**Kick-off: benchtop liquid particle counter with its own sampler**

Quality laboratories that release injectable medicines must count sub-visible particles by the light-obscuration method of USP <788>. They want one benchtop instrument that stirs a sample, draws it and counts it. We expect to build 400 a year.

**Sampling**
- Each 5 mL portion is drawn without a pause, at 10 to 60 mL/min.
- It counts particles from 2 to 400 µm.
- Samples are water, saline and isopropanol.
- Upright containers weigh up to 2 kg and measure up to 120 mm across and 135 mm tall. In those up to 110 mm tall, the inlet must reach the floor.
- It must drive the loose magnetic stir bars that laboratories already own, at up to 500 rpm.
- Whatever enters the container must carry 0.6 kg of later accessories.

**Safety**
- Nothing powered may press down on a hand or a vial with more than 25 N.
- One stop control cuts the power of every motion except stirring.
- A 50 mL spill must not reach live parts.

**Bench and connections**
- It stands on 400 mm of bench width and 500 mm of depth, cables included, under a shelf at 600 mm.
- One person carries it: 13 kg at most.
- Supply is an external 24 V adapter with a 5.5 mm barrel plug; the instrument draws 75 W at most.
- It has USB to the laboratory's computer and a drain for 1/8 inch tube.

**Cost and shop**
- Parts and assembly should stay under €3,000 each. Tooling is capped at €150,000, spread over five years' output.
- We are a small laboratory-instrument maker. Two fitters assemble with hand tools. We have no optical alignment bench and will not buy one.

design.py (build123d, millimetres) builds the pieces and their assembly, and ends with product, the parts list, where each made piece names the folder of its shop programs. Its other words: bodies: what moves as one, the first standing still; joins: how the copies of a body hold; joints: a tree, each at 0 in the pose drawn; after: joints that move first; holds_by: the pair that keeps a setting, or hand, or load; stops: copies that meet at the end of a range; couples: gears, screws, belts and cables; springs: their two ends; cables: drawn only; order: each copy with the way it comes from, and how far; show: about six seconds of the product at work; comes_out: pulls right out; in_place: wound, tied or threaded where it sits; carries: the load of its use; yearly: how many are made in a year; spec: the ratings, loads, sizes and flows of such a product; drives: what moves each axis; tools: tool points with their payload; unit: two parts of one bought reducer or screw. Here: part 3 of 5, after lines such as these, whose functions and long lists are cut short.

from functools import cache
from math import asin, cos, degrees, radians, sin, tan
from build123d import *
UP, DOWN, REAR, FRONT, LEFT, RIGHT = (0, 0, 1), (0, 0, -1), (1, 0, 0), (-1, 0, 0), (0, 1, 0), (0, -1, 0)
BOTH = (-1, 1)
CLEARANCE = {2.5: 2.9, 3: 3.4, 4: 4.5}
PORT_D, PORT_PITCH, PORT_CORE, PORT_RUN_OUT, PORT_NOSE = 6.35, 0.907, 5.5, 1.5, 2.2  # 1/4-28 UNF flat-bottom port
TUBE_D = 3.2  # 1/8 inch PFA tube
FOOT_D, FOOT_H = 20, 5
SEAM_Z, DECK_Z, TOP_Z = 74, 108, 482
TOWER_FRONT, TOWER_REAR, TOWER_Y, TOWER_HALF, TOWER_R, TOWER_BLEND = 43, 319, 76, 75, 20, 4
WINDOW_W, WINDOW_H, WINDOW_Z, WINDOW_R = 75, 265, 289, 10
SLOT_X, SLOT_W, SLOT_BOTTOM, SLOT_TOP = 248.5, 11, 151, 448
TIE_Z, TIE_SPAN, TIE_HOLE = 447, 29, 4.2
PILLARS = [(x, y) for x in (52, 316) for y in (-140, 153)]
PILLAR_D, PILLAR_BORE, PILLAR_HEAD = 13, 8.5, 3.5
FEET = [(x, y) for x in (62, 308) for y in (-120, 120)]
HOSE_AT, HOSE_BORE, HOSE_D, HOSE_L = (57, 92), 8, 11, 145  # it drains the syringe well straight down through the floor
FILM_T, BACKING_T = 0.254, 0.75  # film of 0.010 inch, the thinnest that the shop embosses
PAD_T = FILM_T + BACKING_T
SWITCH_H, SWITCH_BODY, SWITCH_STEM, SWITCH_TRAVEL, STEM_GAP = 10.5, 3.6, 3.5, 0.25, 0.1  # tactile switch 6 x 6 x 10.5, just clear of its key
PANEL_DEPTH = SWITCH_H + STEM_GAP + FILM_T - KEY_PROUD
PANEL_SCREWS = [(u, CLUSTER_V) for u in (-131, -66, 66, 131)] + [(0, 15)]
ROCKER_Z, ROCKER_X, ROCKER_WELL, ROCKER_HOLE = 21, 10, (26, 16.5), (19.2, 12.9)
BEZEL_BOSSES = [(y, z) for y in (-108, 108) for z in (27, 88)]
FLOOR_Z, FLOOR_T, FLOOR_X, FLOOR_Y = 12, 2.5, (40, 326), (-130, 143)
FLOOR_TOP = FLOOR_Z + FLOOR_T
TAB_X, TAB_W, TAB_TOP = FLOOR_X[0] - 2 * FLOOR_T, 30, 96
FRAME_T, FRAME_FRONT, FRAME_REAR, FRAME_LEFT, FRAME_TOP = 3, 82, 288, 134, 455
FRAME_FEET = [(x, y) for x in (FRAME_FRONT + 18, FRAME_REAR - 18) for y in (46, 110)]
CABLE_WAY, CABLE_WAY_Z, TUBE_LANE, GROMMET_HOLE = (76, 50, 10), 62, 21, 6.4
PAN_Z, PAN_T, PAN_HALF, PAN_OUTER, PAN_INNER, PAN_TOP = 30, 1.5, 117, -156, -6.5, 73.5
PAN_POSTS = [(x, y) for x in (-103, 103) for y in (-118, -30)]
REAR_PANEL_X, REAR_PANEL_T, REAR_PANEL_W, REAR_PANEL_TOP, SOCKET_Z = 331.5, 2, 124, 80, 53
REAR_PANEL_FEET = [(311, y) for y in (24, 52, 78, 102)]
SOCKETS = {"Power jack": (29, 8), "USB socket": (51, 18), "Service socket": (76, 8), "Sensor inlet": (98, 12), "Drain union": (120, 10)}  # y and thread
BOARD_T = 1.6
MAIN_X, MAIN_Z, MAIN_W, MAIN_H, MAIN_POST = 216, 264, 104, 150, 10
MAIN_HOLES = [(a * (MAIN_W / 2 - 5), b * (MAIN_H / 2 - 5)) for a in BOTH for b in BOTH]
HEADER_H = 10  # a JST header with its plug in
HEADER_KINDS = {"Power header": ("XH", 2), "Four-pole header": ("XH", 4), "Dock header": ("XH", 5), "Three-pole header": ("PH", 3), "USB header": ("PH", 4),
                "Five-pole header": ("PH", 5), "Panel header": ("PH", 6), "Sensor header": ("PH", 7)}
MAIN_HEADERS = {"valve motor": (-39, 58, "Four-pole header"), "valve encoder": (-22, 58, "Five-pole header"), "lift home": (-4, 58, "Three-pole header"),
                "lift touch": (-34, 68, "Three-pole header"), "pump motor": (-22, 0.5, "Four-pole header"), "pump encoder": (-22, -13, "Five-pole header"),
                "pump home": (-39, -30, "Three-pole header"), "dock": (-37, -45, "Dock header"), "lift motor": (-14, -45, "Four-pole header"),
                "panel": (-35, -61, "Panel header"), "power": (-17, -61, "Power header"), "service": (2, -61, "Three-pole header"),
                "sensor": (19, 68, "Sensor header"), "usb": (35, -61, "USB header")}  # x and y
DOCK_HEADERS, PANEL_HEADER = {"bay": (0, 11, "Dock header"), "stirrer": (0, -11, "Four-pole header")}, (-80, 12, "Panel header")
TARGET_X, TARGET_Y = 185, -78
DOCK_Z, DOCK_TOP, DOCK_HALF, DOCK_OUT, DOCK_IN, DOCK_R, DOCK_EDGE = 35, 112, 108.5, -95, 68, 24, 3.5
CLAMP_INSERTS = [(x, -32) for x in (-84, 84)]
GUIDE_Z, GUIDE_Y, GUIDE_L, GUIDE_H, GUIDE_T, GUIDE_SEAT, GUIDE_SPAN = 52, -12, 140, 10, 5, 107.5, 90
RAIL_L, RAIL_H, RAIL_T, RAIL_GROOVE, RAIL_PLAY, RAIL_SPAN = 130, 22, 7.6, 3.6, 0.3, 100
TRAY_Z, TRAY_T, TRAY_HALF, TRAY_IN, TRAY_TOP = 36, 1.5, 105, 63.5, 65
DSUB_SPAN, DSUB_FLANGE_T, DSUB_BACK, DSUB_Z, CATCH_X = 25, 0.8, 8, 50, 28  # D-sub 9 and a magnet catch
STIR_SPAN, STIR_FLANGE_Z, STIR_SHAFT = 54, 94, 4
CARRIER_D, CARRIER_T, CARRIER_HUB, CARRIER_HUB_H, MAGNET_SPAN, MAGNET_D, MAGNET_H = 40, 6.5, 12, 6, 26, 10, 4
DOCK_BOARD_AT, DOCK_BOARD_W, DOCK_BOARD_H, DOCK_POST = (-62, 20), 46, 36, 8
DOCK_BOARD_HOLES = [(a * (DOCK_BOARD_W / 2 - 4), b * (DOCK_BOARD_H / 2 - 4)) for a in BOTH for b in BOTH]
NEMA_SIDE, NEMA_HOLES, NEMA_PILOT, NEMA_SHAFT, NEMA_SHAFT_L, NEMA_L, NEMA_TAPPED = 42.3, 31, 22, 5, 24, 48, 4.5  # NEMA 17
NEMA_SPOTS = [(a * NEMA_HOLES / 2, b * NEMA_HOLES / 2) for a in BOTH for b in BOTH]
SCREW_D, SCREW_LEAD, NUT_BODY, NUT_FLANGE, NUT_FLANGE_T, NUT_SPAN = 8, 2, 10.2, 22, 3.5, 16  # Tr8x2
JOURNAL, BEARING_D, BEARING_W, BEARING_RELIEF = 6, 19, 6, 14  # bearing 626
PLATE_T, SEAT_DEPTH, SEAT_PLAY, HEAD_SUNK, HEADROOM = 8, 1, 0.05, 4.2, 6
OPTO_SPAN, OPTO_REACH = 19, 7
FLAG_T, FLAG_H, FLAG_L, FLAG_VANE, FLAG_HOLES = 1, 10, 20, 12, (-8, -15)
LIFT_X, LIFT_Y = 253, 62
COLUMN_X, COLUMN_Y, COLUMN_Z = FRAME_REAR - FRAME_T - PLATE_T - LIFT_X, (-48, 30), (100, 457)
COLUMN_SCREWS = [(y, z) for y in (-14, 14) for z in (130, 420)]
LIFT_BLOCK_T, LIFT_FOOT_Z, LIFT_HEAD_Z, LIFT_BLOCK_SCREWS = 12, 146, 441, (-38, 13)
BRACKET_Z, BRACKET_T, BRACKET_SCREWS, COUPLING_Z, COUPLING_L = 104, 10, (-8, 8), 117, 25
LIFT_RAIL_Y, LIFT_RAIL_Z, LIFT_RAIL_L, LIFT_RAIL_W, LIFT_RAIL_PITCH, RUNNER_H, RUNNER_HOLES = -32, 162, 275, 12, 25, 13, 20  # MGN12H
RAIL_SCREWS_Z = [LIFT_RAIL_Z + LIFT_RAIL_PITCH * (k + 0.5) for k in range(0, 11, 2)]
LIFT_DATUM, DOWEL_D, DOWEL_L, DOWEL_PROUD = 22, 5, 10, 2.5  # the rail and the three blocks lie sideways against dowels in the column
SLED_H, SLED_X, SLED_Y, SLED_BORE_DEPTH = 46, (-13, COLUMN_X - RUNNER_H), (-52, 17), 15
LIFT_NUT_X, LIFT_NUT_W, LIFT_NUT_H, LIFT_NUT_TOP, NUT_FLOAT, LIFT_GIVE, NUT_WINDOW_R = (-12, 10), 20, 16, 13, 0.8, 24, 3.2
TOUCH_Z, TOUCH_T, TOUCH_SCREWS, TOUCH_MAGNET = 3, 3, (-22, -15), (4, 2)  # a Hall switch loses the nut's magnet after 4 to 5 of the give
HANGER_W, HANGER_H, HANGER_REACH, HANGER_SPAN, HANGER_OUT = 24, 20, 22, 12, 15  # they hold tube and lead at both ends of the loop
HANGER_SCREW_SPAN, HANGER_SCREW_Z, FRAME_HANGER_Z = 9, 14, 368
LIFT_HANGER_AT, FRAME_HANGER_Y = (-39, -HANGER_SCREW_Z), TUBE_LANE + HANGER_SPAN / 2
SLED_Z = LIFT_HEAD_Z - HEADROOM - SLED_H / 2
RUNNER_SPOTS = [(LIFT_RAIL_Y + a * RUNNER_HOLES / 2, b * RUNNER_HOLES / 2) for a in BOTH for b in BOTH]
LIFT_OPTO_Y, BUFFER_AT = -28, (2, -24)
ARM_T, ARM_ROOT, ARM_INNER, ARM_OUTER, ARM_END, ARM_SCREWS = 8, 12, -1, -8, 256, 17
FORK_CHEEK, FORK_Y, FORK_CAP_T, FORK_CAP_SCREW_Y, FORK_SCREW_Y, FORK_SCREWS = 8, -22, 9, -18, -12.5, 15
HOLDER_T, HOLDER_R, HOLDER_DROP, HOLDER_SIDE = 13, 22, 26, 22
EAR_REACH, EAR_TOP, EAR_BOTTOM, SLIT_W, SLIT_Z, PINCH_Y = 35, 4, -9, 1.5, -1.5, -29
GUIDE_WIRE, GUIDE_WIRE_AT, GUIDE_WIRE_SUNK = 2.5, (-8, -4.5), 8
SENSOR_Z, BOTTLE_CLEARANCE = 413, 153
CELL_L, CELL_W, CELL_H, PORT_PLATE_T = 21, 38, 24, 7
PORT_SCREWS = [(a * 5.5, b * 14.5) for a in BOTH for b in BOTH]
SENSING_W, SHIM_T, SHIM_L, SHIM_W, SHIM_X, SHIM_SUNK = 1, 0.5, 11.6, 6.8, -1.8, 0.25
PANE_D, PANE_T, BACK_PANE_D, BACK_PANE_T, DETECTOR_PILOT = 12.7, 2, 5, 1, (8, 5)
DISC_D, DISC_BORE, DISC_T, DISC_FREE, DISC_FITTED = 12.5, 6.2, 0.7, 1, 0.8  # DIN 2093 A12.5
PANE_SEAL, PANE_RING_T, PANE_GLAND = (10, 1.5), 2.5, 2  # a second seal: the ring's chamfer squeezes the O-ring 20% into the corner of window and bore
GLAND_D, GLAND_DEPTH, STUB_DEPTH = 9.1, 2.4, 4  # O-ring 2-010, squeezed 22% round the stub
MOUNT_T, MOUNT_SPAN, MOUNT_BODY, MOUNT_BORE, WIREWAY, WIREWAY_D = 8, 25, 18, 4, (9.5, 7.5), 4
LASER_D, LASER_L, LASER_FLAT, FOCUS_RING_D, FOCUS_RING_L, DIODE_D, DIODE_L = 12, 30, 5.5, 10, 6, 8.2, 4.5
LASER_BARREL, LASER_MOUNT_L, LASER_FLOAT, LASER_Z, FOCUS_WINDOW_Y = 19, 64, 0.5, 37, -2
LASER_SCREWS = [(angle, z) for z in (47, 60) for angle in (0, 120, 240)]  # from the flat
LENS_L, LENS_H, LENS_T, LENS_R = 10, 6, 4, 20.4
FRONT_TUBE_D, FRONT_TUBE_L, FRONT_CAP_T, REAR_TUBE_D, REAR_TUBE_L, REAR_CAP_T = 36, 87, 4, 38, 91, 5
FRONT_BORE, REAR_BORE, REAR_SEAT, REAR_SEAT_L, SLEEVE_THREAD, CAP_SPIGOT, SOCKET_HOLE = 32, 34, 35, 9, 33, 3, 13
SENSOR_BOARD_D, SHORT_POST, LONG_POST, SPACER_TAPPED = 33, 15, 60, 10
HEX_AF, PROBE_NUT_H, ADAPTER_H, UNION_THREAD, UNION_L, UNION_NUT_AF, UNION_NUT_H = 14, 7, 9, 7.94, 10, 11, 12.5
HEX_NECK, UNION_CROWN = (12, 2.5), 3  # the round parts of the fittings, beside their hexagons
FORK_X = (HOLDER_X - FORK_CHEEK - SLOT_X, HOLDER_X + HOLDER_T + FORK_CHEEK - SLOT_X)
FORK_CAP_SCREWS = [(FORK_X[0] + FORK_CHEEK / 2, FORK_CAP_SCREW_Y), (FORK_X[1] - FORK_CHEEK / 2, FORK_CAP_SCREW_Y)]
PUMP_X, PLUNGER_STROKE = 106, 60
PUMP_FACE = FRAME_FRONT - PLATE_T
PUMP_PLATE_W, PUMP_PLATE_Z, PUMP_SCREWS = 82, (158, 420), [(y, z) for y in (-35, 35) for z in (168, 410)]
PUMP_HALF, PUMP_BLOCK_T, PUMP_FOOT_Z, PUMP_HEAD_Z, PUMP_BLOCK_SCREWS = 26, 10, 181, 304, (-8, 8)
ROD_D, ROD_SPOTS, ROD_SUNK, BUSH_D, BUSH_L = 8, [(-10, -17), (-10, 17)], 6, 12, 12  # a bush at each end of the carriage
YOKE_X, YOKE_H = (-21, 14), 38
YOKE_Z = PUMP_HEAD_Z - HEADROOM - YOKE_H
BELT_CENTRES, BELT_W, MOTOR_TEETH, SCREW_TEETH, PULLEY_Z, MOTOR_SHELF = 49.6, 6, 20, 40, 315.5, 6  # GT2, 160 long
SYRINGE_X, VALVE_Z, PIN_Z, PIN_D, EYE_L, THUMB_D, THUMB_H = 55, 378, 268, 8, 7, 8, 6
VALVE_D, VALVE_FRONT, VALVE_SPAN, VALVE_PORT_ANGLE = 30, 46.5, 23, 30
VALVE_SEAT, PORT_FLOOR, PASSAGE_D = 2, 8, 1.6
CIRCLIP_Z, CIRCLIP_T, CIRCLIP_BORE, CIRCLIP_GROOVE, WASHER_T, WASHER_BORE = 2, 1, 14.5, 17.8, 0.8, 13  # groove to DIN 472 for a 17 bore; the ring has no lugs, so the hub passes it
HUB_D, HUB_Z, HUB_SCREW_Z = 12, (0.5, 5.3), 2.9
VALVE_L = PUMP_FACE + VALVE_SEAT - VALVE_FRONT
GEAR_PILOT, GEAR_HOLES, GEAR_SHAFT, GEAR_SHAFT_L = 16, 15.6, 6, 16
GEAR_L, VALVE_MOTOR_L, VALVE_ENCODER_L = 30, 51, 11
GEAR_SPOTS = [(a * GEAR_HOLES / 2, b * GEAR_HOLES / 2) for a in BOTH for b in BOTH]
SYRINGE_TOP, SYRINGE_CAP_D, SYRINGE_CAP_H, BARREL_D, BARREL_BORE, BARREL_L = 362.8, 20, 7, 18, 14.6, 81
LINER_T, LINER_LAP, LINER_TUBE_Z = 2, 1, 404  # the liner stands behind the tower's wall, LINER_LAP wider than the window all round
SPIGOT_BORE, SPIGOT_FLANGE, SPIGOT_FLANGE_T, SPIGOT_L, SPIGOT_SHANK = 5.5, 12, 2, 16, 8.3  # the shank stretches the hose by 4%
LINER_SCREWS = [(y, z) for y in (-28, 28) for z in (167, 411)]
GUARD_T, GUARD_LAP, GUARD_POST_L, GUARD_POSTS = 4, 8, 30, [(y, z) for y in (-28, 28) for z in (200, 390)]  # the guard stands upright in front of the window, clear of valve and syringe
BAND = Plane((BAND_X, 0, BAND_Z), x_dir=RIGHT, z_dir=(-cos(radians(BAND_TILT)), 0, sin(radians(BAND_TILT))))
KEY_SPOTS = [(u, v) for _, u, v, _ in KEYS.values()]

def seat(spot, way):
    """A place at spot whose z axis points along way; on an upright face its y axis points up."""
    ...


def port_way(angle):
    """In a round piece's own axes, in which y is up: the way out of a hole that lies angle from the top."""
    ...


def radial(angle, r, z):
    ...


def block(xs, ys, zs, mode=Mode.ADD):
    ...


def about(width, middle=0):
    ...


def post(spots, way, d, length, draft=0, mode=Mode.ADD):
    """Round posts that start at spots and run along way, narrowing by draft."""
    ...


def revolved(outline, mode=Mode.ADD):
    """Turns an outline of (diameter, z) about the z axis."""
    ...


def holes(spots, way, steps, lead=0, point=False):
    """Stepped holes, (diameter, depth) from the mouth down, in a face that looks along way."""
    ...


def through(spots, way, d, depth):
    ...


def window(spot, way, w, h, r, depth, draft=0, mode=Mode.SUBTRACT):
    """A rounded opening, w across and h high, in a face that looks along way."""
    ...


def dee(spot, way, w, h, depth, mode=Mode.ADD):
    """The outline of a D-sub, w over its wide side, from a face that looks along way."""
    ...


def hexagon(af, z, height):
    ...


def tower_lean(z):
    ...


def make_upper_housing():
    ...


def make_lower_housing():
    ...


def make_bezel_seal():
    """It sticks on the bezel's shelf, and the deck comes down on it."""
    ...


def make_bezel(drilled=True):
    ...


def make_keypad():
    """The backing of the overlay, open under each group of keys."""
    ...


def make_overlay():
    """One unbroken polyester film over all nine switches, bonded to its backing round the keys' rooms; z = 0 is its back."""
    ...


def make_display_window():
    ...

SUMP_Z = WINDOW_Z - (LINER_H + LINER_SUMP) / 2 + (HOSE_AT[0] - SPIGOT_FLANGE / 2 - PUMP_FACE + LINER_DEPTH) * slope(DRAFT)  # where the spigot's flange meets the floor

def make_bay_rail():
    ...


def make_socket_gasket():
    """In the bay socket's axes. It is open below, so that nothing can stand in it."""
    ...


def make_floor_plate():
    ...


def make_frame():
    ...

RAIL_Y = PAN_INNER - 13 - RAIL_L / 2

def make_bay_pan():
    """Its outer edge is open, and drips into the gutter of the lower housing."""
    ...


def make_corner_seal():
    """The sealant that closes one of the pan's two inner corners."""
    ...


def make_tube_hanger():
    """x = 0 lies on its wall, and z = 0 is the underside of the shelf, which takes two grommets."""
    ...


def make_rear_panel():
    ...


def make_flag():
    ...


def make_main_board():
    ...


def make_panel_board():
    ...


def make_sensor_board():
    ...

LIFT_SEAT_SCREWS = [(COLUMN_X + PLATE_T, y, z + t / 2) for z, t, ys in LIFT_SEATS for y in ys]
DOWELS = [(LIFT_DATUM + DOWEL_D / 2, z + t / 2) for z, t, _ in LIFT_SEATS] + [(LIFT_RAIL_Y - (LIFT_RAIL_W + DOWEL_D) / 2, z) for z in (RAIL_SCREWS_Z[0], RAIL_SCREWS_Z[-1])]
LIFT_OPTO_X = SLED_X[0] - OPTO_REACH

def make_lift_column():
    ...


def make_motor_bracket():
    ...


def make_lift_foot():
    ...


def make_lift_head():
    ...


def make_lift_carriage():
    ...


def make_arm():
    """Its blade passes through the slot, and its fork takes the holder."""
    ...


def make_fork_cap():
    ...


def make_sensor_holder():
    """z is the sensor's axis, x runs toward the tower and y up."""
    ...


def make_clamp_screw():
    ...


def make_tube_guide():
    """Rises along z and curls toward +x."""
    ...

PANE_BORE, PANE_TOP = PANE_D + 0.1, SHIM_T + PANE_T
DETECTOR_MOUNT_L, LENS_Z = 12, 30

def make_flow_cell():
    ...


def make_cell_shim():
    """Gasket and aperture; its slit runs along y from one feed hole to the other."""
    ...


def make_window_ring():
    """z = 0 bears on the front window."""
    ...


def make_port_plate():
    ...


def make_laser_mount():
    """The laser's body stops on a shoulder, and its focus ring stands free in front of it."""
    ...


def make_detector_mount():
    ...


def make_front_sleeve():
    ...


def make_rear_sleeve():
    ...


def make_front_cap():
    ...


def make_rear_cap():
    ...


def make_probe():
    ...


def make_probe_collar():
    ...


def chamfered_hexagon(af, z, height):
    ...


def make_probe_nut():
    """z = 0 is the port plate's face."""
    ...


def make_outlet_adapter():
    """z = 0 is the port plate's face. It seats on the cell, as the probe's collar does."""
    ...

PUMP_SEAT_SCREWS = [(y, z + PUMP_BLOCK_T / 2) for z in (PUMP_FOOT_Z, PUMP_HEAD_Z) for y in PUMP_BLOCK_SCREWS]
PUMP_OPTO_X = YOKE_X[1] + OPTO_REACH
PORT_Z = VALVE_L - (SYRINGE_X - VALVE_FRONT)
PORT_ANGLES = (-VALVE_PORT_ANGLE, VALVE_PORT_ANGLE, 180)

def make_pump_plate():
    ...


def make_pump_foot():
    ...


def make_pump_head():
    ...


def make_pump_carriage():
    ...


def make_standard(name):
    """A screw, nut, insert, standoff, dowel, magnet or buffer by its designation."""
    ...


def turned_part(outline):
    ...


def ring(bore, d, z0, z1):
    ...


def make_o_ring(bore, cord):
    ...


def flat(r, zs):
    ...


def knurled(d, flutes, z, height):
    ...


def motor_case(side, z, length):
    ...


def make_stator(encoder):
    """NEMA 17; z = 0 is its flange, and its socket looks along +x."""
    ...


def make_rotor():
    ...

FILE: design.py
def make_valve_motor():
    """NEMA 11 stepper with a planetary gearbox in front and an encoder behind; the gearbox has an index switch on its output."""
    back = -GEAR_L - VALVE_MOTOR_L
    with BuildPart() as case:
        revolved([(0, 2), (GEAR_PILOT, 2), (GEAR_PILOT, 0), (28, 0), (28, -GEAR_L), (0, -GEAR_L)])
        motor_case(28.2, -GEAR_L, VALVE_MOTOR_L)
        post([(0, 0, back)], DOWN, 22, VALVE_ENCODER_L)
        block(about(12), (-19, -14), (back, back + 8))
        holes([(0, 0, 2)], UP, [(GEAR_SHAFT + 0.06, 8), (12.2, 13)])
        through([(x, y, 0) for x, y in GEAR_SPOTS], UP, 2.5, 6)
    return case.part


def make_valve_shaft():
    with BuildPart() as shaft:
        revolved([(0, -10.9), (12, -10.9), (12, -6.1), (GEAR_SHAFT, -6.1), (GEAR_SHAFT, GEAR_SHAFT_L - 0.3), (GEAR_SHAFT - 0.6, GEAR_SHAFT_L), (0, GEAR_SHAFT_L)])
        flat(2.5, (5, GEAR_SHAFT_L))
    return shaft.part


def make_stirrer_motor():
    with BuildPart() as case:
        with BuildSketch():
            SlotCenterToCenter(STIR_SPAN, 9)
            Circle(17)
            with Locations([(x, 0) for x in about(STIR_SPAN)]):
                Circle(CLEARANCE[3] / 2, mode=Mode.SUBTRACT)
        extrude(amount=-2)
        post([(0, 0, -2)], DOWN, 32, 34)
        holes([(0, 0, 0)], UP, [(STIR_SHAFT + 0.06, 6), (16.3, 28)])
    return case.part


def make_stirrer_rotor():
    with BuildPart() as rotor:
        revolved([(0, 12.5), (STIR_SHAFT - 0.6, 12.5), (STIR_SHAFT, 12.2), (STIR_SHAFT, -6.1), (16, -6.1), (16, -27.9), (0, -27.9)])
        flat(1.5, (1, 13))
    return rotor.part


def make_lead_screw(tail, shoulders, head, flat_z):
    """Tr8x2 between its shoulders, with a k5 journal beside each."""
    end, (low, high) = JOURNAL - 0.02, shoulders
    with BuildPart() as screw:
        revolved([(0, tail), (end - 1, tail), (end, tail + 0.5), (end, head - 0.5), (end - 1, head), (0, head)])
        post([(0, 0, low - BEARING_W)], UP, JOURNAL + 0.005, high - low + 2 * BEARING_W)
        post([(0, 0, low)], UP, SCREW_D, high - low)
        flat(2.5, flat_z)
    return screw.part


def make_lead_nut():
    with BuildPart() as nut:
        revolved([(SCREW_D + 0.1, -NUT_FLANGE_T), (NUT_FLANGE, -NUT_FLANGE_T), (NUT_FLANGE, 0), (NUT_BODY, 0), (NUT_BODY, 20), (SCREW_D + 0.1, 20)])
        through([(0, y, 0) for y in about(NUT_SPAN)], UP, CLEARANCE[3], NUT_FLANGE_T)
    return nut.part


def make_block_nut():
    """The lift's nut, in the carriage's axes."""
    with BuildPart() as nut:
        block(LIFT_NUT_X, about(LIFT_NUT_W), (LIFT_NUT_TOP - LIFT_NUT_H, LIFT_NUT_TOP))
        chamfer(nut.edges().filter_by(Axis.X), NUT_WINDOW_R)
        through([(0, 0, LIFT_NUT_TOP)], UP, SCREW_D + 0.1, LIFT_NUT_H)
        through([(LIFT_NUT_X[0], 0, TOUCH_Z)], FRONT, TOUCH_MAGNET[0] - 0.05, TOUCH_MAGNET[1])
    return nut.part


def make_touch_switch():
    """A flat Hall switch on a flange, in the carriage's axes; it senses at y = 0."""
    with BuildPart() as switch:
        block((SLED_X[0] - TOUCH_T, SLED_X[0]), (TOUCH_SCREWS[0] - 4, 4), about(8, TOUCH_Z))
        through([(SLED_X[0], y, TOUCH_Z) for y in TOUCH_SCREWS], REAR, 3.2, TOUCH_T)
    return switch.part


def make_lens():
    """A plano-convex cylinder lens whose line focus lies along x."""
    with BuildPart() as lens:
        post([(-LENS_L / 2, 0, LENS_T - LENS_R)], REAR, 2 * LENS_R, LENS_L)
        block(about(LENS_L), about(LENS_H), (0, LENS_T), Mode.INTERSECT)
    return lens.part


def make_laser():
    """Two of the set screws bear on its flat, which lays the wide side of the beam along x."""
    with BuildPart() as laser:
        knurled(FOCUS_RING_D, 20, 0, FOCUS_RING_L)
        post([(0, 0, FOCUS_RING_L)], UP, LASER_D, LASER_L - FOCUS_RING_L)
        block(about(LASER_D), (LASER_FLAT, LASER_D), (FOCUS_RING_L, LASER_L), Mode.SUBTRACT)
    return laser.part

def make_disc_spring():
    """At its free height; z = 0 is its outer rim."""
    cone = DISC_FREE - DISC_T
    return turned_part([(DISC_D, 0), (DISC_D, DISC_T), (DISC_BORE, DISC_FREE), (DISC_BORE, cone)])


def make_drain_spigot():
    """z = 0 is the flange's face on the liner."""
    stub, neck = HOSE_BORE - 0.1, -SPIGOT_FLANGE_T
    return turned_part([(SPIGOT_BORE, LINER_T), (stub, LINER_T), (stub, 0), (SPIGOT_FLANGE, 0), (SPIGOT_FLANGE, neck), (SPIGOT_SHANK, neck), (SPIGOT_SHANK, 5 - SPIGOT_L),
                        (SPIGOT_SHANK + 0.5, 5 - SPIGOT_L), (HOSE_BORE - 0.6, -SPIGOT_L), (SPIGOT_BORE, -SPIGOT_L)])


def make_circlip():
    with BuildPart() as clip:
        revolved([(CIRCLIP_BORE, -CIRCLIP_T), (CIRCLIP_GROOVE, -CIRCLIP_T), (CIRCLIP_GROOVE, 0), (CIRCLIP_BORE, 0)])
        block((0, CIRCLIP_GROOVE), about(4), (-CIRCLIP_T, 0), Mode.SUBTRACT)
    return clip.part


def make_coupling():
    with BuildPart() as coupling:
        revolved([(NEMA_SHAFT, 0), (20, 0), (20, COUPLING_L), (JOURNAL, COUPLING_L), (JOURNAL, 12.5), (NEMA_SHAFT, 12.5)])
        for k, z in enumerate((9, 11, 13, 15)):
            block((-10, 4) if k % 2 else (-4, 10), about(20), about(0.6, z + 0.5), Mode.SUBTRACT)
        through([(10, 0, z) for z in (4, COUPLING_L - 4)], REAR, 3, 10)
    return coupling.part


def pulley_d(teeth):
    return teeth * 2 / 3.1416 - 0.51  # GT2: the tips lie 0.254 under the pitch line


def make_pulley(teeth, bore, hub):
    d = pulley_d(teeth)
    with BuildPart() as pulley:
        with BuildSketch(Plane.XY.offset(8)):
            Circle(d / 2)
            with PolarLocations(d / 2 - 0.2, teeth):
                Circle(0.56, mode=Mode.SUBTRACT)
        extrude(amount=7)
        post([(0, 0, 0)], UP, hub, 7)
        post([(0, 0, 7), (0, 0, 15)], UP, d + 3.8, 1)
        through([(0, 0, 16)], UP, bore, 16)
        through([(hub / 2, 0, 3.5)], REAR, 3, hub / 2)
    return pulley.part


def make_belt():
    """Its back; the teeth lie in the pulleys' grooves"""
    with BuildPart() as belt:
        with BuildSketch():
            for grow, mode in ((0.65, Mode.ADD), (0, Mode.SUBTRACT)):
                big, small = pulley_d(SCREW_TEETH) / 2 + grow, pulley_d(MOTOR_TEETH) / 2 + grow
                lean = asin((big - small) / BELT_CENTRES)
                on_big, on_small = (big * sin(lean), big * cos(lean)), (BELT_CENTRES + small * sin(lean), small * cos(lean))
                with BuildLine():
                    ThreePointArc(on_big, (-big, 0), (on_big[0], -on_big[1]))
                    ThreePointArc(on_small, (BELT_CENTRES + small, 0), (on_small[0], -on_small[1]))
                    for side in BOTH:
                        Line((on_big[0], side * on_big[1]), (on_small[0], side * on_small[1]))
                make_face(mode=mode)
        extrude(amount=BELT_W)
    return belt.part


def rail_section(grow, zs, mode):
    block((-8 - grow, 0), about(LIFT_RAIL_W + 2 * grow), zs, mode)
    for side in BOTH:
        block((-6.2 + grow, -4.2 - grow), (side * (5 + grow), side * (6 + grow)), zs, Mode.SUBTRACT if mode == Mode.ADD else Mode.ADD)


def make_profile_rail():
    """MGN12; x = 0 lies on the column."""
    with BuildPart() as rail:
        rail_section(0, (0, LIFT_RAIL_L), Mode.ADD)
        holes([(-8, 0, LIFT_RAIL_PITCH * (k + 0.5)) for k in range(11)], FRONT, [(6, 4.5), (3.5, 8)])
    return rail.part


def make_runner():
    with BuildPart() as runner:
        block((-RUNNER_H, -3), about(27), about(45.4))
        rail_section(0.03, about(45.4), Mode.SUBTRACT)
        through([(-RUNNER_H, y - LIFT_RAIL_Y, z) for y, z in RUNNER_SPOTS], FRONT, 3, 4)
    return runner.part


def make_opto():
    """A slotted light barrier that hangs from z = 0."""
    with BuildPart() as opto:
        block(about(6.3), about(24.5), (-3, 0))
        for side in BOTH:
            block(about(6.3), (side * 1.6, side * 6), (-10.8, -3))
        through([(0, y, 0) for y in about(OPTO_SPAN)], UP, 3.3, 3)
    return opto.part


def make_syringe_cap():
    nipple = VALVE_Z - PORT_FLOOR - SYRINGE_TOP
    with BuildPart() as cap:
        knurled(SYRINGE_CAP_D, 48, 0, -SYRINGE_CAP_H)
        post([(0, 0, 0)], UP, PORT_D, nipple - PORT_NOSE)
        post([(0, 0, 0)], UP, PORT_CORE - 0.2, nipple)
        through([(0, 0, nipple)], UP, PASSAGE_D, nipple + SYRINGE_CAP_H)
    return cap.part


def make_plunger_rod():
    eye = PIN_Z - SYRINGE_TOP
    with BuildPart() as rod:
        post([(0, 0, eye)], UP, 6, -eye - SYRINGE_CAP_H - 9.5)
        post([(-EYE_L / 2, 0, eye)], REAR, 8, EYE_L)
        through([(EYE_L / 2, 0, eye)], REAR, 4.1, EYE_L)
    return rod.part


def make_piston():
    top, d = -SYRINGE_CAP_H - 0.5, BARREL_BORE - 0.04
    return turned_part([(0, top), (d, top), *[(d - dent, top - z) for z in (1.5, 4, 6.5) for dent, z in ((0, z), (1, z + 0.5), (0, z + 1))], (d, top - 9), (0, top - 9)])


def make_tube_nut():
    """A flangeless 1/4-28 nut with its ferrule; z = 0 is the port's floor."""
    depth = VALVE_D / 2 - PORT_FLOOR
    with BuildPart() as nut:
        post([(0, 0, 0)], UP, PORT_CORE - 0.2, PORT_NOSE)
        post([(0, 0, PORT_NOSE)], UP, PORT_D, depth + 1 - PORT_NOSE)
        knurled(8.5, 20, depth + 1, 7)
        holes([(0, 0, depth + 8)], UP, [(TUBE_D + 0.1, depth + 7), (PASSAGE_D, depth + 8)])
    return nut.part


def make_union_nut():
    with BuildPart() as nut:
        chamfered_hexagon(UNION_NUT_AF, 0, UNION_NUT_H - UNION_CROWN)
        post([(0, 0, UNION_NUT_H - UNION_CROWN)], UP, UNION_NUT_AF - 0.5, UNION_CROWN)
        chamfer(nut.edges().group_by(Axis.Z)[-1], 0.6)
        holes([(0, 0, 0)], DOWN, [(UNION_THREAD, UNION_L - 2), (TUBE_D + 0.1, UNION_NUT_H)])
    return nut.part


def make_spacer(length):
    """A hexagon spacer, M3 male below and M3 female above."""
    with BuildPart() as spacer:
        hexagon(5, 0, length)
        post([(0, 0, 0)], DOWN, 3, 6)
        through([(0, 0, length)], UP, 3, SPACER_TAPPED)
    return spacer.part


def make_sensor_socket():
    with BuildPart() as socket:
        with BuildSketch():
            SlotCenterToCenter(MOUNT_SPAN, 7, rotation=90)
            Circle(8)
            with Locations([(0, y) for y in about(MOUNT_SPAN)]):
                Circle(1.6, mode=Mode.SUBTRACT)
        extrude(amount=1.5)
        post([(0, 0, 0)], DOWN, SOCKET_HOLE - 0.2, 12)
        window((0, 0, 8.5), UP, 9, 15, 2, 7, mode=Mode.ADD)
    return socket.part


def make_sensor_plug():
    with BuildPart() as plug:
        for z, w, h in ((0, 13, 19), (26, 13, 19), (40, 12, 12)):
            with BuildSketch(Plane.XY.offset(z)):
                RectangleRounded(w, h, 1.5)
        loft(ruled=True)
        post([(0, 0, 40)], UP, 11, 7)
        for z in (6, 8, 10, 12, 14):
            block(about(14), about(16), about(1, z))
        for y in about(13):
            post([(-7.5, y, 22.5)], REAR, 4.5, 15)
        window((0, 0, 0), DOWN, 8.95, 14.95, 2, 7)
    return plug.part


def make_dsub(male):
    """A D-sub 9 on floating bushes; z = 0 lies on its panel, and +z is toward its mate."""
    mouth = DSUB_FLANGE_T + 6
    contacts = [(2.74 * (k - (count - 1) / 2), y, mouth) for count, y in ((5, 1.42), (4, -1.42)) for k in range(count)]
    with BuildPart() as plug:
        window((0, 0, DSUB_FLANGE_T), UP, 30.8, 12.5, 1, DSUB_FLANGE_T, mode=Mode.ADD)
        through([(x, 0, DSUB_FLANGE_T) for x in about(DSUB_SPAN)], UP, 3.2, DSUB_FLANGE_T)
        dee((0, 0, 0), UP, 19.3, 10.7, DSUB_BACK)
        if male:
            dee((0, 0, mouth), UP, 17.7, 9.2, 6)
            dee((0, 0, mouth), UP, 16.9, 8.4, 6, Mode.SUBTRACT)
            post(contacts, DOWN, 1, 6)
        else:
            dee((0, 0, mouth), UP, 16.3, 7.9, 6)
            through(contacts, UP, 1.2, 6)
    return plug.part


def make_edge_strip():
    """A rubber channel on the edge of a cable way; z = 0 is the sheet's face."""
    w, h, r = CABLE_WAY
    with BuildPart() as strip:
        window((0, 0, 0), UP, w, h, r, FRAME_T, mode=Mode.ADD)
        for z in (1, -FRAME_T):
            window((0, 0, z), UP, w + 6, h + 6, r + 3, 1, mode=Mode.ADD)
        window((0, 0, 1), UP, w - 2, h - 2, r - 1, FRAME_T + 2)
    return strip.part


def make_grommet():
    return turned_part([(TUBE_D, 1.5), (9, 1.5), (9, 0), (GROMMET_HOLE, 0), (GROMMET_HOLE, -FRAME_T), (9, -FRAME_T), (9, -FRAME_T - 1.5), (TUBE_D, -FRAME_T - 1.5)])


def make_bulkhead(thread, bore):
    return turned_part([(0, -13), (thread - 1.5, -13), (thread - 1.5, -8), (thread, -8), (thread, 0), (thread + 2, 0), (thread + 2, 2), (bore, 2), (bore, -7), (0, -7)])


def make_drain_union():
    return turned_part([(PASSAGE_D, -12), (10, -12), (10, 0), (14, 0), (14, 3), (4.5, 3), (4.5, 6), (PASSAGE_D, 6)])


def make_panel_nut(thread):
    with BuildPart() as nut:
        hexagon(thread + 3, 0, 2.5)
        through([(0, 0, 0)], DOWN, thread, 2.5)
    return nut.part


def make_rocker():
    with BuildPart() as rocker:
        block(about(21), about(15), (0, 2))
        block(about(19), about(12.7), (-11, 0))
        block(about(7.8), about(4.8), (-17.1, -11))
        with BuildSketch(Plane.XZ):
            Polygon((-8.3, 2), (8.3, 2), (8.3, 5.1), (0, 3.1), (-8.3, 2.6), align=None)
            for side in BOTH:
                Polygon(*[(side * 9.4, -2.05), (side * 10.1, -2.05), (side * 9.4, -7)][::-side], align=None)
        extrude(amount=5, both=True)
    return rocker.part


def make_key_switch():
    with BuildPart() as switch:
        block(about(6), about(6), (0, SWITCH_BODY))
        holes([(0, 0, SWITCH_BODY)], UP, [(SWITCH_STEM + 0.06, 2 + SWITCH_TRAVEL)])
    return switch.part


def make_header(series, poles):
    """A keyed JST header with the lead's plug in it."""
    pitch, rim, depth = {"XH": (2.5, 2.4, 5.75), "PH": (2, 1.9, 4.5)}[series]
    width = pitch * poles + rim
    with BuildPart() as header:
        block(about(width), about(depth), (0, 7))
        block(about(width - 1.6), about(depth - 1.6), (7, HEADER_H))
        for x in about(pitch * (poles - 1)):
            block(about(1.2, x), (-depth / 2, 0.8 - depth / 2), (3, 7), Mode.SUBTRACT)
    return header.part


def make_display():
    with BuildPart() as display:
        block(about(22.5), about(14), (0, 7.2))
    return display.part


# ---------------------------------------------------------------- places

LIFT, PUMP, DOCK, SENSOR = Pos(LIFT_X, LIFT_Y, 0), Pos(PUMP_X, TOWER_Y, 0), Pos(TARGET_X, TARGET_Y, 0), Pos(TARGET_X, TARGET_Y, SENSOR_Z)
ARM, SLED, YOKE = Pos(SLOT_X, 0, SLED_Z), LIFT * Pos(0, 0, SLED_Z), PUMP * Pos(0, 0, YOKE_Z)
PLATE, SYRINGE, VALVE = Pos(PUMP_FACE, TOWER_Y, 0), Pos(SYRINGE_X, TOWER_Y, SYRINGE_TOP), seat((PUMP_FACE + VALVE_SEAT, TOWER_Y, VALVE_Z), FRONT)
GEARBOX, PANEL = seat((FRAME_FRONT, TOWER_Y, VALVE_Z), FRONT), BAND.offset(-PANEL_DEPTH - BOARD_T).location
LASER, DETECTOR = SENSOR * seat((-CELL_L / 2, 0, 0), FRONT), SENSOR * seat((CELL_L / 2, 0, 0), REAR)
INLET, OUTLET = (SENSOR * seat((0, 0, side * CELL_H / 2), (0, 0, side)) for side in BOTH)
REAR_CAP_FACE = DETECTOR * Pos(0, 0, REAR_TUBE_L + REAR_CAP_T)
MAIN, DOCK_BOARD = seat((MAIN_X, FRAME_LEFT - MAIN_POST, MAIN_Z), RIGHT), DOCK * Pos(*DOCK_BOARD_AT, TRAY_Z + DOCK_POST)
SENSOR_BOARD = DETECTOR * Pos(0, 0, MOUNT_T + SHORT_POST)
LIFT_MOTOR, PUMP_MOTOR = LIFT * Pos(0, 0, BRACKET_Z) * Rot(0, 0, 180), PUMP * Pos(BELT_CENTRES, 0, PUMP_HEAD_Z + PUMP_BLOCK_T - MOTOR_SHELF)
LIFT_OPTO, PUMP_OPTO = LIFT * Pos(LIFT_OPTO_X, LIFT_OPTO_Y, LIFT_HEAD_Z), PUMP * Pos(PUMP_OPTO_X, 0, PUMP_HEAD_Z)
LIFT_FLAG, PUMP_FLAG = SLED * Pos(SLED_X[0], LIFT_OPTO_Y, SLED_H / 2) * Rot(0, 0, 180), YOKE * Pos(YOKE_X[1], 0, YOKE_H)
COUPLING, STIRRER, CARRIER = LIFT * Pos(0, 0, COUPLING_Z) * Rot(0, 0, 180), DOCK * Pos(0, 0, STIR_FLANGE_Z), DOCK * Pos(0, 0, STIR_FLANGE_Z + 1)
SCREW_PULLEY, MOTOR_PULLEY = PUMP * Pos(0, 0, PULLEY_Z), PUMP * Pos(BELT_CENTRES, 0, PULLEY_Z)
DOCK_PLUG, BAY_SOCKET = DOCK * seat((0, TRAY_IN, DSUB_Z), LEFT), seat((TARGET_X, PAN_INNER, DSUB_Z), RIGHT)
GUIDES = [DOCK * seat((side * GUIDE_SEAT, GUIDE_Y, GUIDE_Z), (side, 0, 0)) for side in BOTH]
RAILS = [seat((TARGET_X + side * PAN_HALF, RAIL_Y, GUIDE_Z), (-side, 0, 0)) for side in BOTH]
BEARINGS = [LIFT * Pos(0, 0, LIFT_FOOT_Z + LIFT_BLOCK_T - BEARING_W), LIFT * Pos(0, 0, LIFT_HEAD_Z), PUMP * Pos(0, 0, PUMP_FOOT_Z + PUMP_BLOCK_T - BEARING_W), PUMP * Pos(0, 0, PUMP_HEAD_Z)]
TUBE_NUTS = [VALVE * seat(Vector(port_way(a)) * PORT_FLOOR + Vector(0, 0, PORT_Z), port_way(a)) for a in PORT_ANGLES[:2]]
SOCKET_AT = {name: seat((REAR_PANEL_X, y, SOCKET_Z), REAR) for name, (y, _) in SOCKETS.items()}
SOCKET_NUT_AT = {name: place * Pos(0, 0, -REAR_PANEL_T - 2.5) for name, place in SOCKET_AT.items()}
HEADERS = [(MAIN * Pos(x, y, BOARD_T), kind, "Main board-1") for x, y, kind in MAIN_HEADERS.values()]
HEADERS += [(DOCK_BOARD * Pos(x, y, BOARD_T), kind, "Dock board-1") for x, y, kind in DOCK_HEADERS.values()]
HEADERS += [(PANEL * seat((*PANEL_HEADER[:2], 0), DOWN), PANEL_HEADER[2], "Panel board-1")]
LIFT_HANGER, FRAME_HANGER = SLED * Pos(SLED_X[0], *LIFT_HANGER_AT) * Rot(0, 0, 180), Pos(FRAME_FRONT + FRAME_T, FRAME_HANGER_Y, FRAME_HANGER_Z)
GROMMETS = [seat((FRAME_FRONT, TUBE_LANE, LINER_TUBE_Z), FRONT)] + [hanger * Pos(HANGER_OUT, y, FRAME_T) for hanger in (FRAME_HANGER, LIFT_HANGER) for y in about(HANGER_SPAN)]
SHIM, BAY = SENSOR * seat((SHIM_X, 0, 0), FRONT), Pos(TARGET_X, 0, 0)
DISCS = [SHIM * seat((0, 0, PANE_TOP + PANE_RING_T + DISC_FITTED), way) for way in (DOWN, UP)]  # rim to rim
LINER, SPIGOT = seat((PUMP_FACE, TOWER_Y, WINDOW_Z), FRONT), Pos(*HOSE_AT, SUMP_Z)
GUARD = seat((PUMP_FACE - LINER_T - GUARD_POST_L, TOWER_Y, WINDOW_Z), FRONT)


def on(place, spots, way):
    return [place * seat(spot, way) for spot in spots]


HERE = Location()
FASTENERS = {
    "Foot screw": ("ISO7380 M4x12", on(HERE, [(x, y, FOOT_H) for x, y in FEET], DOWN)),
    "Foot nut": ("CLINCH M4", on(HERE, [(x, y, FLOOR_TOP) for x, y in FEET], UP)),
    "Housing screw": ("ISO4762 M4x10", on(HERE, [(x, y, SEAM_Z - PILLAR_HEAD) for x, y in PILLARS], DOWN)),
    "Housing insert": ("INSERT M4x8", on(HERE, [(x, y, SEAM_Z) for x, y in PILLARS], DOWN)),
    "Tie screw": ("ISO7380 M3x10", on(HERE, [(x, TOWER_Y - TOWER_HALF + tower_lean(TIE_Z - 3), TIE_Z) for x in about(TIE_SPAN, SLOT_X)], RIGHT)),
    "Bezel insert": ("INSERT M4x8", on(HERE, [(TAB_X, y, z) for y, z in BEZEL_BOSSES], REAR)),
    "Bezel screw": ("ISO4762 M4x10", on(HERE, [(TAB_X + FLOOR_T, y, z) for y, z in BEZEL_BOSSES], REAR)),
    "Panel screw": ("TAPPING 2.9x8", on(PANEL, [(u, v, 0) for u, v in PANEL_SCREWS], DOWN)),
    "Pan post": ("STANDOFF M3x18", on(HERE, [(TARGET_X + x, y, FLOOR_Z) for x, y in PAN_POSTS], UP)),
    "Pan screw": ("ISO7380 M3x8", on(HERE, [(TARGET_X + x, y, PAN_Z + PAN_T) for x, y in PAN_POSTS], UP)),
    "Bay rail screw": ("ISO10642 M3x8", [p for rail in RAILS for p in on(rail, [(x, 0, RAIL_T - RAIL_GROOVE - 0.14) for x in about(RAIL_SPAN)], UP)]),
    "Bay rail nut": ("CLINCH M3", [p for rail in RAILS for p in on(rail, [(x, 0, -PAN_T) for x in about(RAIL_SPAN)], DOWN)]),
    "Bay socket screw": ("ISO7380 M3x6", on(BAY_SOCKET, [(x, 0, DSUB_FLANGE_T) for x in about(DSUB_SPAN)], UP)),
    "Bay socket nut": ("ISO4032 M3", [p * Rot(0, 0, 30) for p in on(BAY_SOCKET, [(x, 0, -PAN_T) for x in about(DSUB_SPAN)], DOWN)]),
    "Frame screw": ("ISO4762 M4x8", on(HERE, [(x, y, FLOOR_TOP + FRAME_T) for x, y in FRAME_FEET], UP)),
    "Frame nut": ("CLINCH M4", on(HERE, [(x, y, FLOOR_Z) for x, y in FRAME_FEET], DOWN)),
    "Rear panel nut": ("CLINCH M3", on(HERE, [(x, y, FLOOR_Z) for x, y in REAR_PANEL_FEET], DOWN)),
    "Rear panel screw": ("ISO4762 M3x6", on(HERE, [(x, y, FLOOR_TOP + REAR_PANEL_T) for x, y in REAR_PANEL_FEET], UP)),
    "Main board post": ("STANDOFF M3x10", on(MAIN, [(x, y, -MAIN_POST) for x, y in MAIN_HOLES], UP)),
    "Main board screw": ("ISO4762 M3x6", on(MAIN, [(x, y, BOARD_T) for x, y in MAIN_HOLES], UP)),
    "Column screw": ("ISO4762 M4x10", on(HERE, [(FRAME_REAR, LIFT_Y + y, z) for y, z in COLUMN_SCREWS], REAR)),
    "Lift block screw": ("ISO4762 M4x12", on(LIFT, [(x - HEAD_SUNK, y, z) for x, y, z in LIFT_SEAT_SCREWS], REAR)),
    "Lift rail screw": ("ISO4762 M3x10", on(LIFT, [(COLUMN_X - 3.5, LIFT_RAIL_Y, z) for z in RAIL_SCREWS_Z], FRONT)),
    "Lift motor screw": ("ISO4762 M3x10", on(LIFT_MOTOR, [(x, y, MOTOR_SHELF) for x, y in NEMA_SPOTS], UP)),
    "Coupling screw": ("ISO4026 M3x6", on(COUPLING, [(8, 0, 4), (8.5, 0, COUPLING_L - 4)], REAR)),
    "Runner screw": ("ISO4762 M3x12", on(SLED, [(SLED_X[0] + SLED_BORE_DEPTH, y, z) for y, z in RUNNER_SPOTS], FRONT)),
    "Dowel": (f"ISO2338 {DOWEL_D}x{DOWEL_L}", on(LIFT, [(COLUMN_X + DOWEL_L - DOWEL_PROUD, y, z) for y, z in DOWELS], FRONT)),
    "Touch magnet": ("MAGNET {}x{}".format(*TOUCH_MAGNET), on(SLED, [(LIFT_NUT_X[0] + TOUCH_MAGNET[1], 0, TOUCH_Z)], FRONT)),
    "Touch switch screw": ("ISO7380 M3x8", on(SLED, [(SLED_X[0] - TOUCH_T, y, TOUCH_Z) for y in TOUCH_SCREWS], FRONT)),
    "Lift hanger screw": ("ISO7380 M3x8", on(LIFT_HANGER, [(FRAME_T, y, HANGER_SCREW_Z) for y in about(HANGER_SCREW_SPAN)], REAR)),
    "Frame hanger screw": ("ISO7380 M3x8", on(FRAME_HANGER, [(FRAME_T, y, HANGER_SCREW_Z) for y in about(HANGER_SCREW_SPAN)], REAR)),
    "Frame hanger nut": ("CLINCH M3", on(FRAME_HANGER, [(-FRAME_T, y, HANGER_SCREW_Z) for y in about(HANGER_SCREW_SPAN)], FRONT)),
    "Lift flag screw": ("ISO7380 M3x6", on(LIFT_FLAG, [(FLAG_T, y, -FLAG_H / 2) for y in FLAG_HOLES], REAR)),
    "Lift switch screw": ("ISO4762 M3x8", on(LIFT_OPTO, [(0, y, -3) for y in about(OPTO_SPAN)], DOWN)),
    "Buffer": ("FOOT 10x5", on(LIFT, [(*BUFFER_AT, LIFT_FOOT_Z + LIFT_BLOCK_T)], DOWN) + on(LIFT, [(*BUFFER_AT, LIFT_HEAD_Z)], UP)),
    "Arm screw": ("ISO4762 M4x30", on(ARM, [(0, ARM_OUTER, side * ARM_SCREWS) for side in BOTH], RIGHT)),
    "Fork screw": ("ISO4762 M3x16", on(ARM, [(FORK_X[0], FORK_SCREW_Y, side * FORK_SCREWS) for side in BOTH], FRONT)),
    "Fork cap screw": ("ISO4762 M3x10", on(ARM, [(x, y, SLED_H / 2 + FORK_CAP_T - 4) for x, y in FORK_CAP_SCREWS], UP)),
    "Port screw": ("ISO10642 M3x12", [p for port in (INLET, OUTLET) for p in on(port, [(x, y, PORT_PLATE_T) for x, y in PORT_SCREWS], UP)]),
    "Mount screw": ("ISO4762 M3x12", [p for mount in (LASER, DETECTOR) for p in on(mount, [(x, 0, MOUNT_T) for x in about(MOUNT_SPAN)], UP)]),
    "Laser screw": ("ISO4026 M3x4", [LASER * seat(radial(angle, (LASER_D / 2 if angle else LASER_FLAT) + 4, z), port_way(angle)) for angle, z in LASER_SCREWS]),
    "Rear cap screw": ("ISO4762 M3x20", on(REAR_CAP_FACE, [(0, y, 1.5) for y in about(MOUNT_SPAN)], UP)),
    "Pump screw": ("ISO4762 M4x10", on(HERE, [(FRAME_FRONT + FRAME_T, TOWER_Y + y, z) for y, z in PUMP_SCREWS], REAR)),
    "Pump block screw": ("ISO4762 M4x12", on(PLATE, [(HEAD_SUNK, y, z) for y, z in PUMP_SEAT_SCREWS], FRONT)),
    "Pump motor screw": ("ISO4762 M3x10", on(PUMP_MOTOR, [(x, y, MOTOR_SHELF) for x, y in NEMA_SPOTS], UP)),
    "Pulley screw": ("ISO4026 M3x6", on(SCREW_PULLEY, [(8.5, 0, 3.5)], REAR) + on(MOTOR_PULLEY, [(8, 0, 3.5)], REAR)),
    "Pump nut screw": ("ISO4762 M3x10", on(YOKE, [(0, y, -NUT_FLANGE_T) for y in about(NUT_SPAN)], DOWN)),
    "Pump flag screw": ("ISO7380 M3x6", on(PUMP_FLAG, [(FLAG_T, y, -FLAG_H / 2) for y in FLAG_HOLES], REAR)),
    "Pump switch screw": ("ISO4762 M3x8", on(PUMP_OPTO, [(0, y, -3) for y in about(OPTO_SPAN)], DOWN)),
    "Gearbox screw": ("ISO4762 M2.5x8", on(PLATE, [(VALVE_SEAT + 2.8, y, VALVE_Z + z) for y, z in GEAR_SPOTS], FRONT)),
    "Hub screw": ("ISO4026 M3x3", on(VALVE, [(5.5, 0, HUB_SCREW_Z)], REAR)),
    "Valve screw": ("ISO7380 M3x35", on(VALVE, [(x, 0, VALVE_L) for x in about(VALVE_SPAN)], UP)),
    "Liner screw": ("ISO7380 M3x8", on(PLATE, [(-LINER_T, y, z) for y, z in LINER_SCREWS], FRONT)),
    "Guard screw": ("ISO7380 M3x8", on(GUARD, [(y, z - WINDOW_Z, GUARD_T) for y, z in GUARD_POSTS], UP)),
    "Clamp insert": ("INSERT M5x8", on(DOCK, [(x, y, DOCK_TOP - 0.8) for x, y in CLAMP_INSERTS], UP)),
    "Stirrer insert": ("INSERT M3x5", on(STIRRER, [(x, 0, 0) for x in about(STIR_SPAN)], DOWN)),
    "Stirrer screw": ("ISO4762 M3x6", on(STIRRER, [(x, 0, -2) for x in about(STIR_SPAN)], DOWN)),
    "Carrier screw": ("ISO4026 M3x4", on(CARRIER, [(5.5, 0, CARRIER_HUB_H / 2)], REAR)),
    "Drive magnet": ("MAGNET 10x4", on(CARRIER, [(x, 0, CARRIER_HUB_H + CARRIER_T - MAGNET_H) for x in about(MAGNET_SPAN)], UP)),
    "Catch magnet": ("MAGNET 10x8", on(DOCK, [(CATCH_X, TRAY_IN, DSUB_Z)], LEFT)),
    "Dock board post": ("STANDOFF M3x8", on(DOCK_BOARD, [(x, y, -DOCK_POST) for x, y in DOCK_BOARD_HOLES], UP)),
    "Dock board screw": ("ISO4762 M3x6", on(DOCK_BOARD, [(x, y, BOARD_T) for x, y in DOCK_BOARD_HOLES], UP)),
    "Dock plug screw": ("ISO7380 M3x6", on(DOCK_PLUG, [(x, 0, DSUB_FLANGE_T) for x in about(DSUB_SPAN)], UP)),
    "Dock plug nut": ("ISO4032 M3", [p * Rot(0, 0, 30) for p in on(DOCK_PLUG, [(x, 0, -TRAY_T) for x in about(DSUB_SPAN)], DOWN)]),
    "Guide nut": ("CLINCH M3", [p for guide in GUIDES for p in on(guide, [(x, 0, TRAY_HALF - TRAY_T - GUIDE_SEAT) for x in about(GUIDE_SPAN)], DOWN)]),
    "Guide screw": ("ISO10642 M3x12", [p for guide in GUIDES for p in on(guide, [(x, 0, GUIDE_T - 0.14) for x in about(GUIDE_SPAN)], UP)]),
}


def fitted(name):
    standard, places = FASTENERS[name]
    return [place * make_standard(standard) for place in places]

def headers(name):
    return placed([place for place, kind, _ in HEADERS if kind == name], make_header(*HEADER_KINDS[name]))


def placed(places, piece):
    return [place * piece for place in places]


if __name__ == "__main__":
    assembly = Compound(children=[
        HERE * make_lower_housing(),  # Lower housing-1
        HERE * make_upper_housing(),  # Upper housing-1
        HERE * make_bezel(),  # Bezel-1
        HERE * make_bezel_seal(),  # Bezel seal-1
        *placed([Pos(x, y, 0) for x, y in FEET], turned_part([(10, 0), (FOOT_D - 2, 0), (FOOT_D, FOOT_H), (10, FOOT_H)])),  # Foot
        BAND.offset(-PAD_T).location * make_keypad(),  # Keypad-1
        BAND.offset(-PAD_T - 1).location * make_display_window(),  # Display window-1
        BAND.offset(-FILM_T).location * make_overlay(),  # Overlay-1
        PANEL * make_panel_board(),  # Panel board-1
        *placed([PANEL * Pos(u, v, BOARD_T) for u, v in KEY_SPOTS], make_key_switch()),  # Key switch
        *placed([PANEL * Pos(u, v, BOARD_T) for u, v in KEY_SPOTS], ring(0, SWITCH_STEM, SWITCH_BODY - 2, SWITCH_H)),  # Switch stem
        PANEL * Pos(0, 0, BOARD_T) * make_display(),  # Display-1
        seat((ROCKER_X, 0, ROCKER_Z), FRONT) * make_rocker(),  # Rocker switch-1
        HERE * make_floor_plate(),  # Floor plate-1
        HERE * make_frame(),  # Frame-1
        *placed([seat((x, TOWER_Y, CABLE_WAY_Z), way) for x, way in ((FRAME_FRONT, FRONT), (FRAME_REAR, REAR))], make_edge_strip()),  # Edge strip
        *placed([FRAME_HANGER, LIFT_HANGER], make_tube_hanger()),  # Tube hanger
        *placed(GROMMETS, make_grommet()),  # Grommet
        MAIN * make_main_board(),  # Main board-1
        BAY * make_bay_pan(),  # Bay pan-1
        BAY * make_corner_seal(),  # Rear corner seal-1
        BAY * mirror(make_corner_seal(), Plane.YZ),  # Front corner seal-1
        BAY_SOCKET * make_socket_gasket(),  # Socket gasket-1
        *placed(RAILS, make_bay_rail()),  # Bay rail
        BAY_SOCKET * make_dsub(False),  # Bay socket-1
        HERE * make_rear_panel(),  # Rear panel-1
        SOCKET_AT["Power jack"] * make_bulkhead(8, 5.6),  # Power jack-1
        SOCKET_AT["USB socket"] * make_bulkhead(18, 12),  # USB socket-1
        SOCKET_AT["Service socket"] * make_bulkhead(8, 5),  # Service socket-1
        SOCKET_AT["Sensor inlet"] * make_bulkhead(12, 8),  # Sensor inlet-1
        SOCKET_AT["Drain union"] * make_drain_union(),  # Drain union-1
        *placed([SOCKET_NUT_AT["Power jack"], SOCKET_NUT_AT["Service socket"]], make_panel_nut(8)),  # Jack nut
        SOCKET_NUT_AT["USB socket"] * make_panel_nut(18),  # USB nut-1
        SOCKET_NUT_AT["Sensor inlet"] * make_panel_nut(12),  # Socket nut-1
        SOCKET_NUT_AT["Drain union"] * make_panel_nut(10),  # Drain nut-1
        SOCKET_AT["Sensor inlet"] * turned_part([(0, -7), (8.05, -7), (8.05, 2), (15, 2), (15, 20), (11, 30), (0, 30)]),  # Inlet plug-1
        LIFT * make_lift_column(),  # Lift column-1
        LIFT * Pos(0, 0, BRACKET_Z) * make_motor_bracket(),  # Motor bracket-1
        LIFT * Pos(0, 0, LIFT_FOOT_Z) * make_lift_foot(),  # Lift foot-1
        LIFT * Pos(0, 0, LIFT_HEAD_Z) * make_lift_head(),  # Lift head-1
        LIFT * Pos(COLUMN_X, LIFT_RAIL_Y, LIFT_RAIL_Z) * make_profile_rail(),  # Lift rail-1
        SLED * Pos(COLUMN_X, LIFT_RAIL_Y, 0) * make_runner(),  # Lift runner-1
        LIFT_MOTOR * make_stator(False),  # Lift stator-1
        LIFT_MOTOR * make_rotor(),  # Lift rotor-1
        COUPLING * make_coupling(),  # Coupling-1
        LIFT * Rot(0, 0, 180) * make_lead_screw(COUPLING_Z + 13, (LIFT_FOOT_Z + LIFT_BLOCK_T, LIFT_HEAD_Z), LIFT_HEAD_Z + 8, (COUPLING_Z, COUPLING_Z + COUPLING_L)),  # Lift screw-1
        SLED * make_block_nut(),  # Lift nut-1
        SLED * make_touch_switch(),  # Touch switch-1
        *placed(BEARINGS, ring(JOURNAL, 10.2, 0, BEARING_W)),  # Inner ring
        *placed(BEARINGS, ring(10.3, BEARING_D, 0, BEARING_W)),  # Outer ring
        SLED * make_lift_carriage(),  # Lift carriage-1
        *placed([LIFT_FLAG, PUMP_FLAG], make_flag()),  # Flag
        *placed([LIFT_OPTO, PUMP_OPTO], make_opto()),  # Home switch
        ARM * make_arm(),  # Arm-1
        ARM * Pos(0, 0, SLED_H / 2) * make_fork_cap(),  # Fork cap-1
        ARM * Pos(*GUIDE_WIRE_AT, SLED_H / 2 - GUIDE_WIRE_SUNK) * Rot(0, 0, -90) * make_tube_guide(),  # Tube guide-1
        DETECTOR * make_sensor_holder(),  # Sensor holder-1
        DETECTOR * seat((PINCH_Y, EAR_TOP, HOLDER_T / 2), LEFT) * make_clamp_screw(),  # Clamp screw-1
        SENSOR * make_flow_cell(),  # Flow cell-1
        *placed([INLET, OUTLET], make_port_plate()),  # Port plate
        *placed([port * Pos(0, 0, -GLAND_DEPTH / 2) for port in (INLET, OUTLET)], make_o_ring(6.07, 1.78)),  # Port seal
        SHIM * ring(0, BACK_PANE_D, -BACK_PANE_T, 0),  # Back window-1
        SHIM * make_cell_shim(),  # Cell shim-1
        SHIM * ring(0, PANE_D, SHIM_T, PANE_TOP),  # Cell window-1
        SHIM * Pos(0, 0, PANE_TOP + 0.4 * PANE_SEAL[1]) * make_o_ring(*PANE_SEAL),  # Window seal-1
        SHIM * Pos(0, 0, PANE_TOP) * make_window_ring(),  # Window ring-1
        *placed(DISCS, make_disc_spring()),  # Disc spring
        DETECTOR * Pos(*WIREWAY, 0) * ring(2, WIREWAY_D - 0.1, -CELL_L - MOUNT_T - 1, MOUNT_T + 1),  # Wire sleeve-1
        LASER * make_laser_mount(),  # Laser mount-1
        LASER * Pos(0, 0, LENS_Z) * make_lens(),  # Lens-1
        LASER * Pos(0, 0, LASER_Z) * make_laser(),  # Laser-1
        LASER * make_front_sleeve(),  # Front sleeve-1
        LASER * Pos(0, 0, FRONT_TUBE_L) * make_front_cap(),  # Front cap-1
        DETECTOR * make_detector_mount(),  # Detector mount-1
        DETECTOR * ring(0, DIODE_D, DETECTOR_MOUNT_L - DIODE_L, DETECTOR_MOUNT_L + 0.5),  # Photodiode-1
        *placed([DETECTOR * Pos(0, y, MOUNT_T) for y in about(MOUNT_SPAN)], make_spacer(SHORT_POST)),  # Short spacer
        SENSOR_BOARD * make_sensor_board(),  # Sensor board-1
        *placed([SENSOR_BOARD * Pos(0, y, BOARD_T) for y in about(MOUNT_SPAN)], make_spacer(LONG_POST)),  # Long spacer
        DETECTOR * make_rear_sleeve(),  # Rear sleeve-1
        DETECTOR * Pos(0, 0, REAR_TUBE_L) * make_rear_cap(),  # Rear cap-1
        REAR_CAP_FACE * make_sensor_socket(),  # Sensor socket-1
        REAR_CAP_FACE * Pos(0, 0, 1.5) * make_sensor_plug(),  # Sensor plug-1
        REAR_CAP_FACE * ring(0, 10.5, 48.5, 62),  # Cable boot-1
        INLET * Pos(0, 0, -STUB_DEPTH) * make_probe(),  # Probe-1
        INLET * make_probe_collar(),  # Probe collar-1
        INLET * Pos(0, 0, PORT_PLATE_T) * make_probe_nut(),  # Probe nut-1
        OUTLET * Pos(0, 0, PORT_PLATE_T) * make_outlet_adapter(),  # Outlet adapter-1
        OUTLET * Pos(0, 0, PORT_PLATE_T + ADAPTER_H + 2) * make_union_nut(),  # Union nut-1
        PLATE * make_pump_plate(),  # Pump plate-1
        PUMP * Pos(0, 0, PUMP_FOOT_Z) * make_pump_foot(),  # Pump foot-1
        PUMP * Pos(0, 0, PUMP_HEAD_Z) * make_pump_head(),  # Pump head-1
        *placed([PUMP * Pos(x, y, 0) for x, y in ROD_SPOTS], ring(0, ROD_D, PUMP_FOOT_Z + PUMP_BLOCK_T - ROD_SUNK, PUMP_HEAD_Z + ROD_SUNK)),  # Guide rod
        YOKE * make_pump_carriage(),  # Pump carriage-1
        *placed([YOKE * Pos(x, y, z) for z in (0, YOKE_H - BUSH_L) for x, y in ROD_SPOTS], ring(ROD_D + 0.04, BUSH_D + 0.03, 0, BUSH_L)),  # Bush
        PUMP * make_lead_screw(PUMP_FOOT_Z + 2, (PUMP_FOOT_Z + PUMP_BLOCK_T, PUMP_HEAD_Z), PULLEY_Z + 16, (PULLEY_Z, PULLEY_Z + 17)),  # Pump lead screw-1
        YOKE * make_lead_nut(),  # Pump nut-1
        PUMP_MOTOR * make_stator(True),  # Pump stator-1
        PUMP_MOTOR * make_rotor(),  # Pump rotor-1
        SCREW_PULLEY * make_pulley(SCREW_TEETH, JOURNAL, 18),  # Screw pulley-1
        MOTOR_PULLEY * make_pulley(MOTOR_TEETH, NEMA_SHAFT, 16),  # Motor pulley-1
        SCREW_PULLEY * Pos(0, 0, 8.5) * make_belt(),  # Belt-1
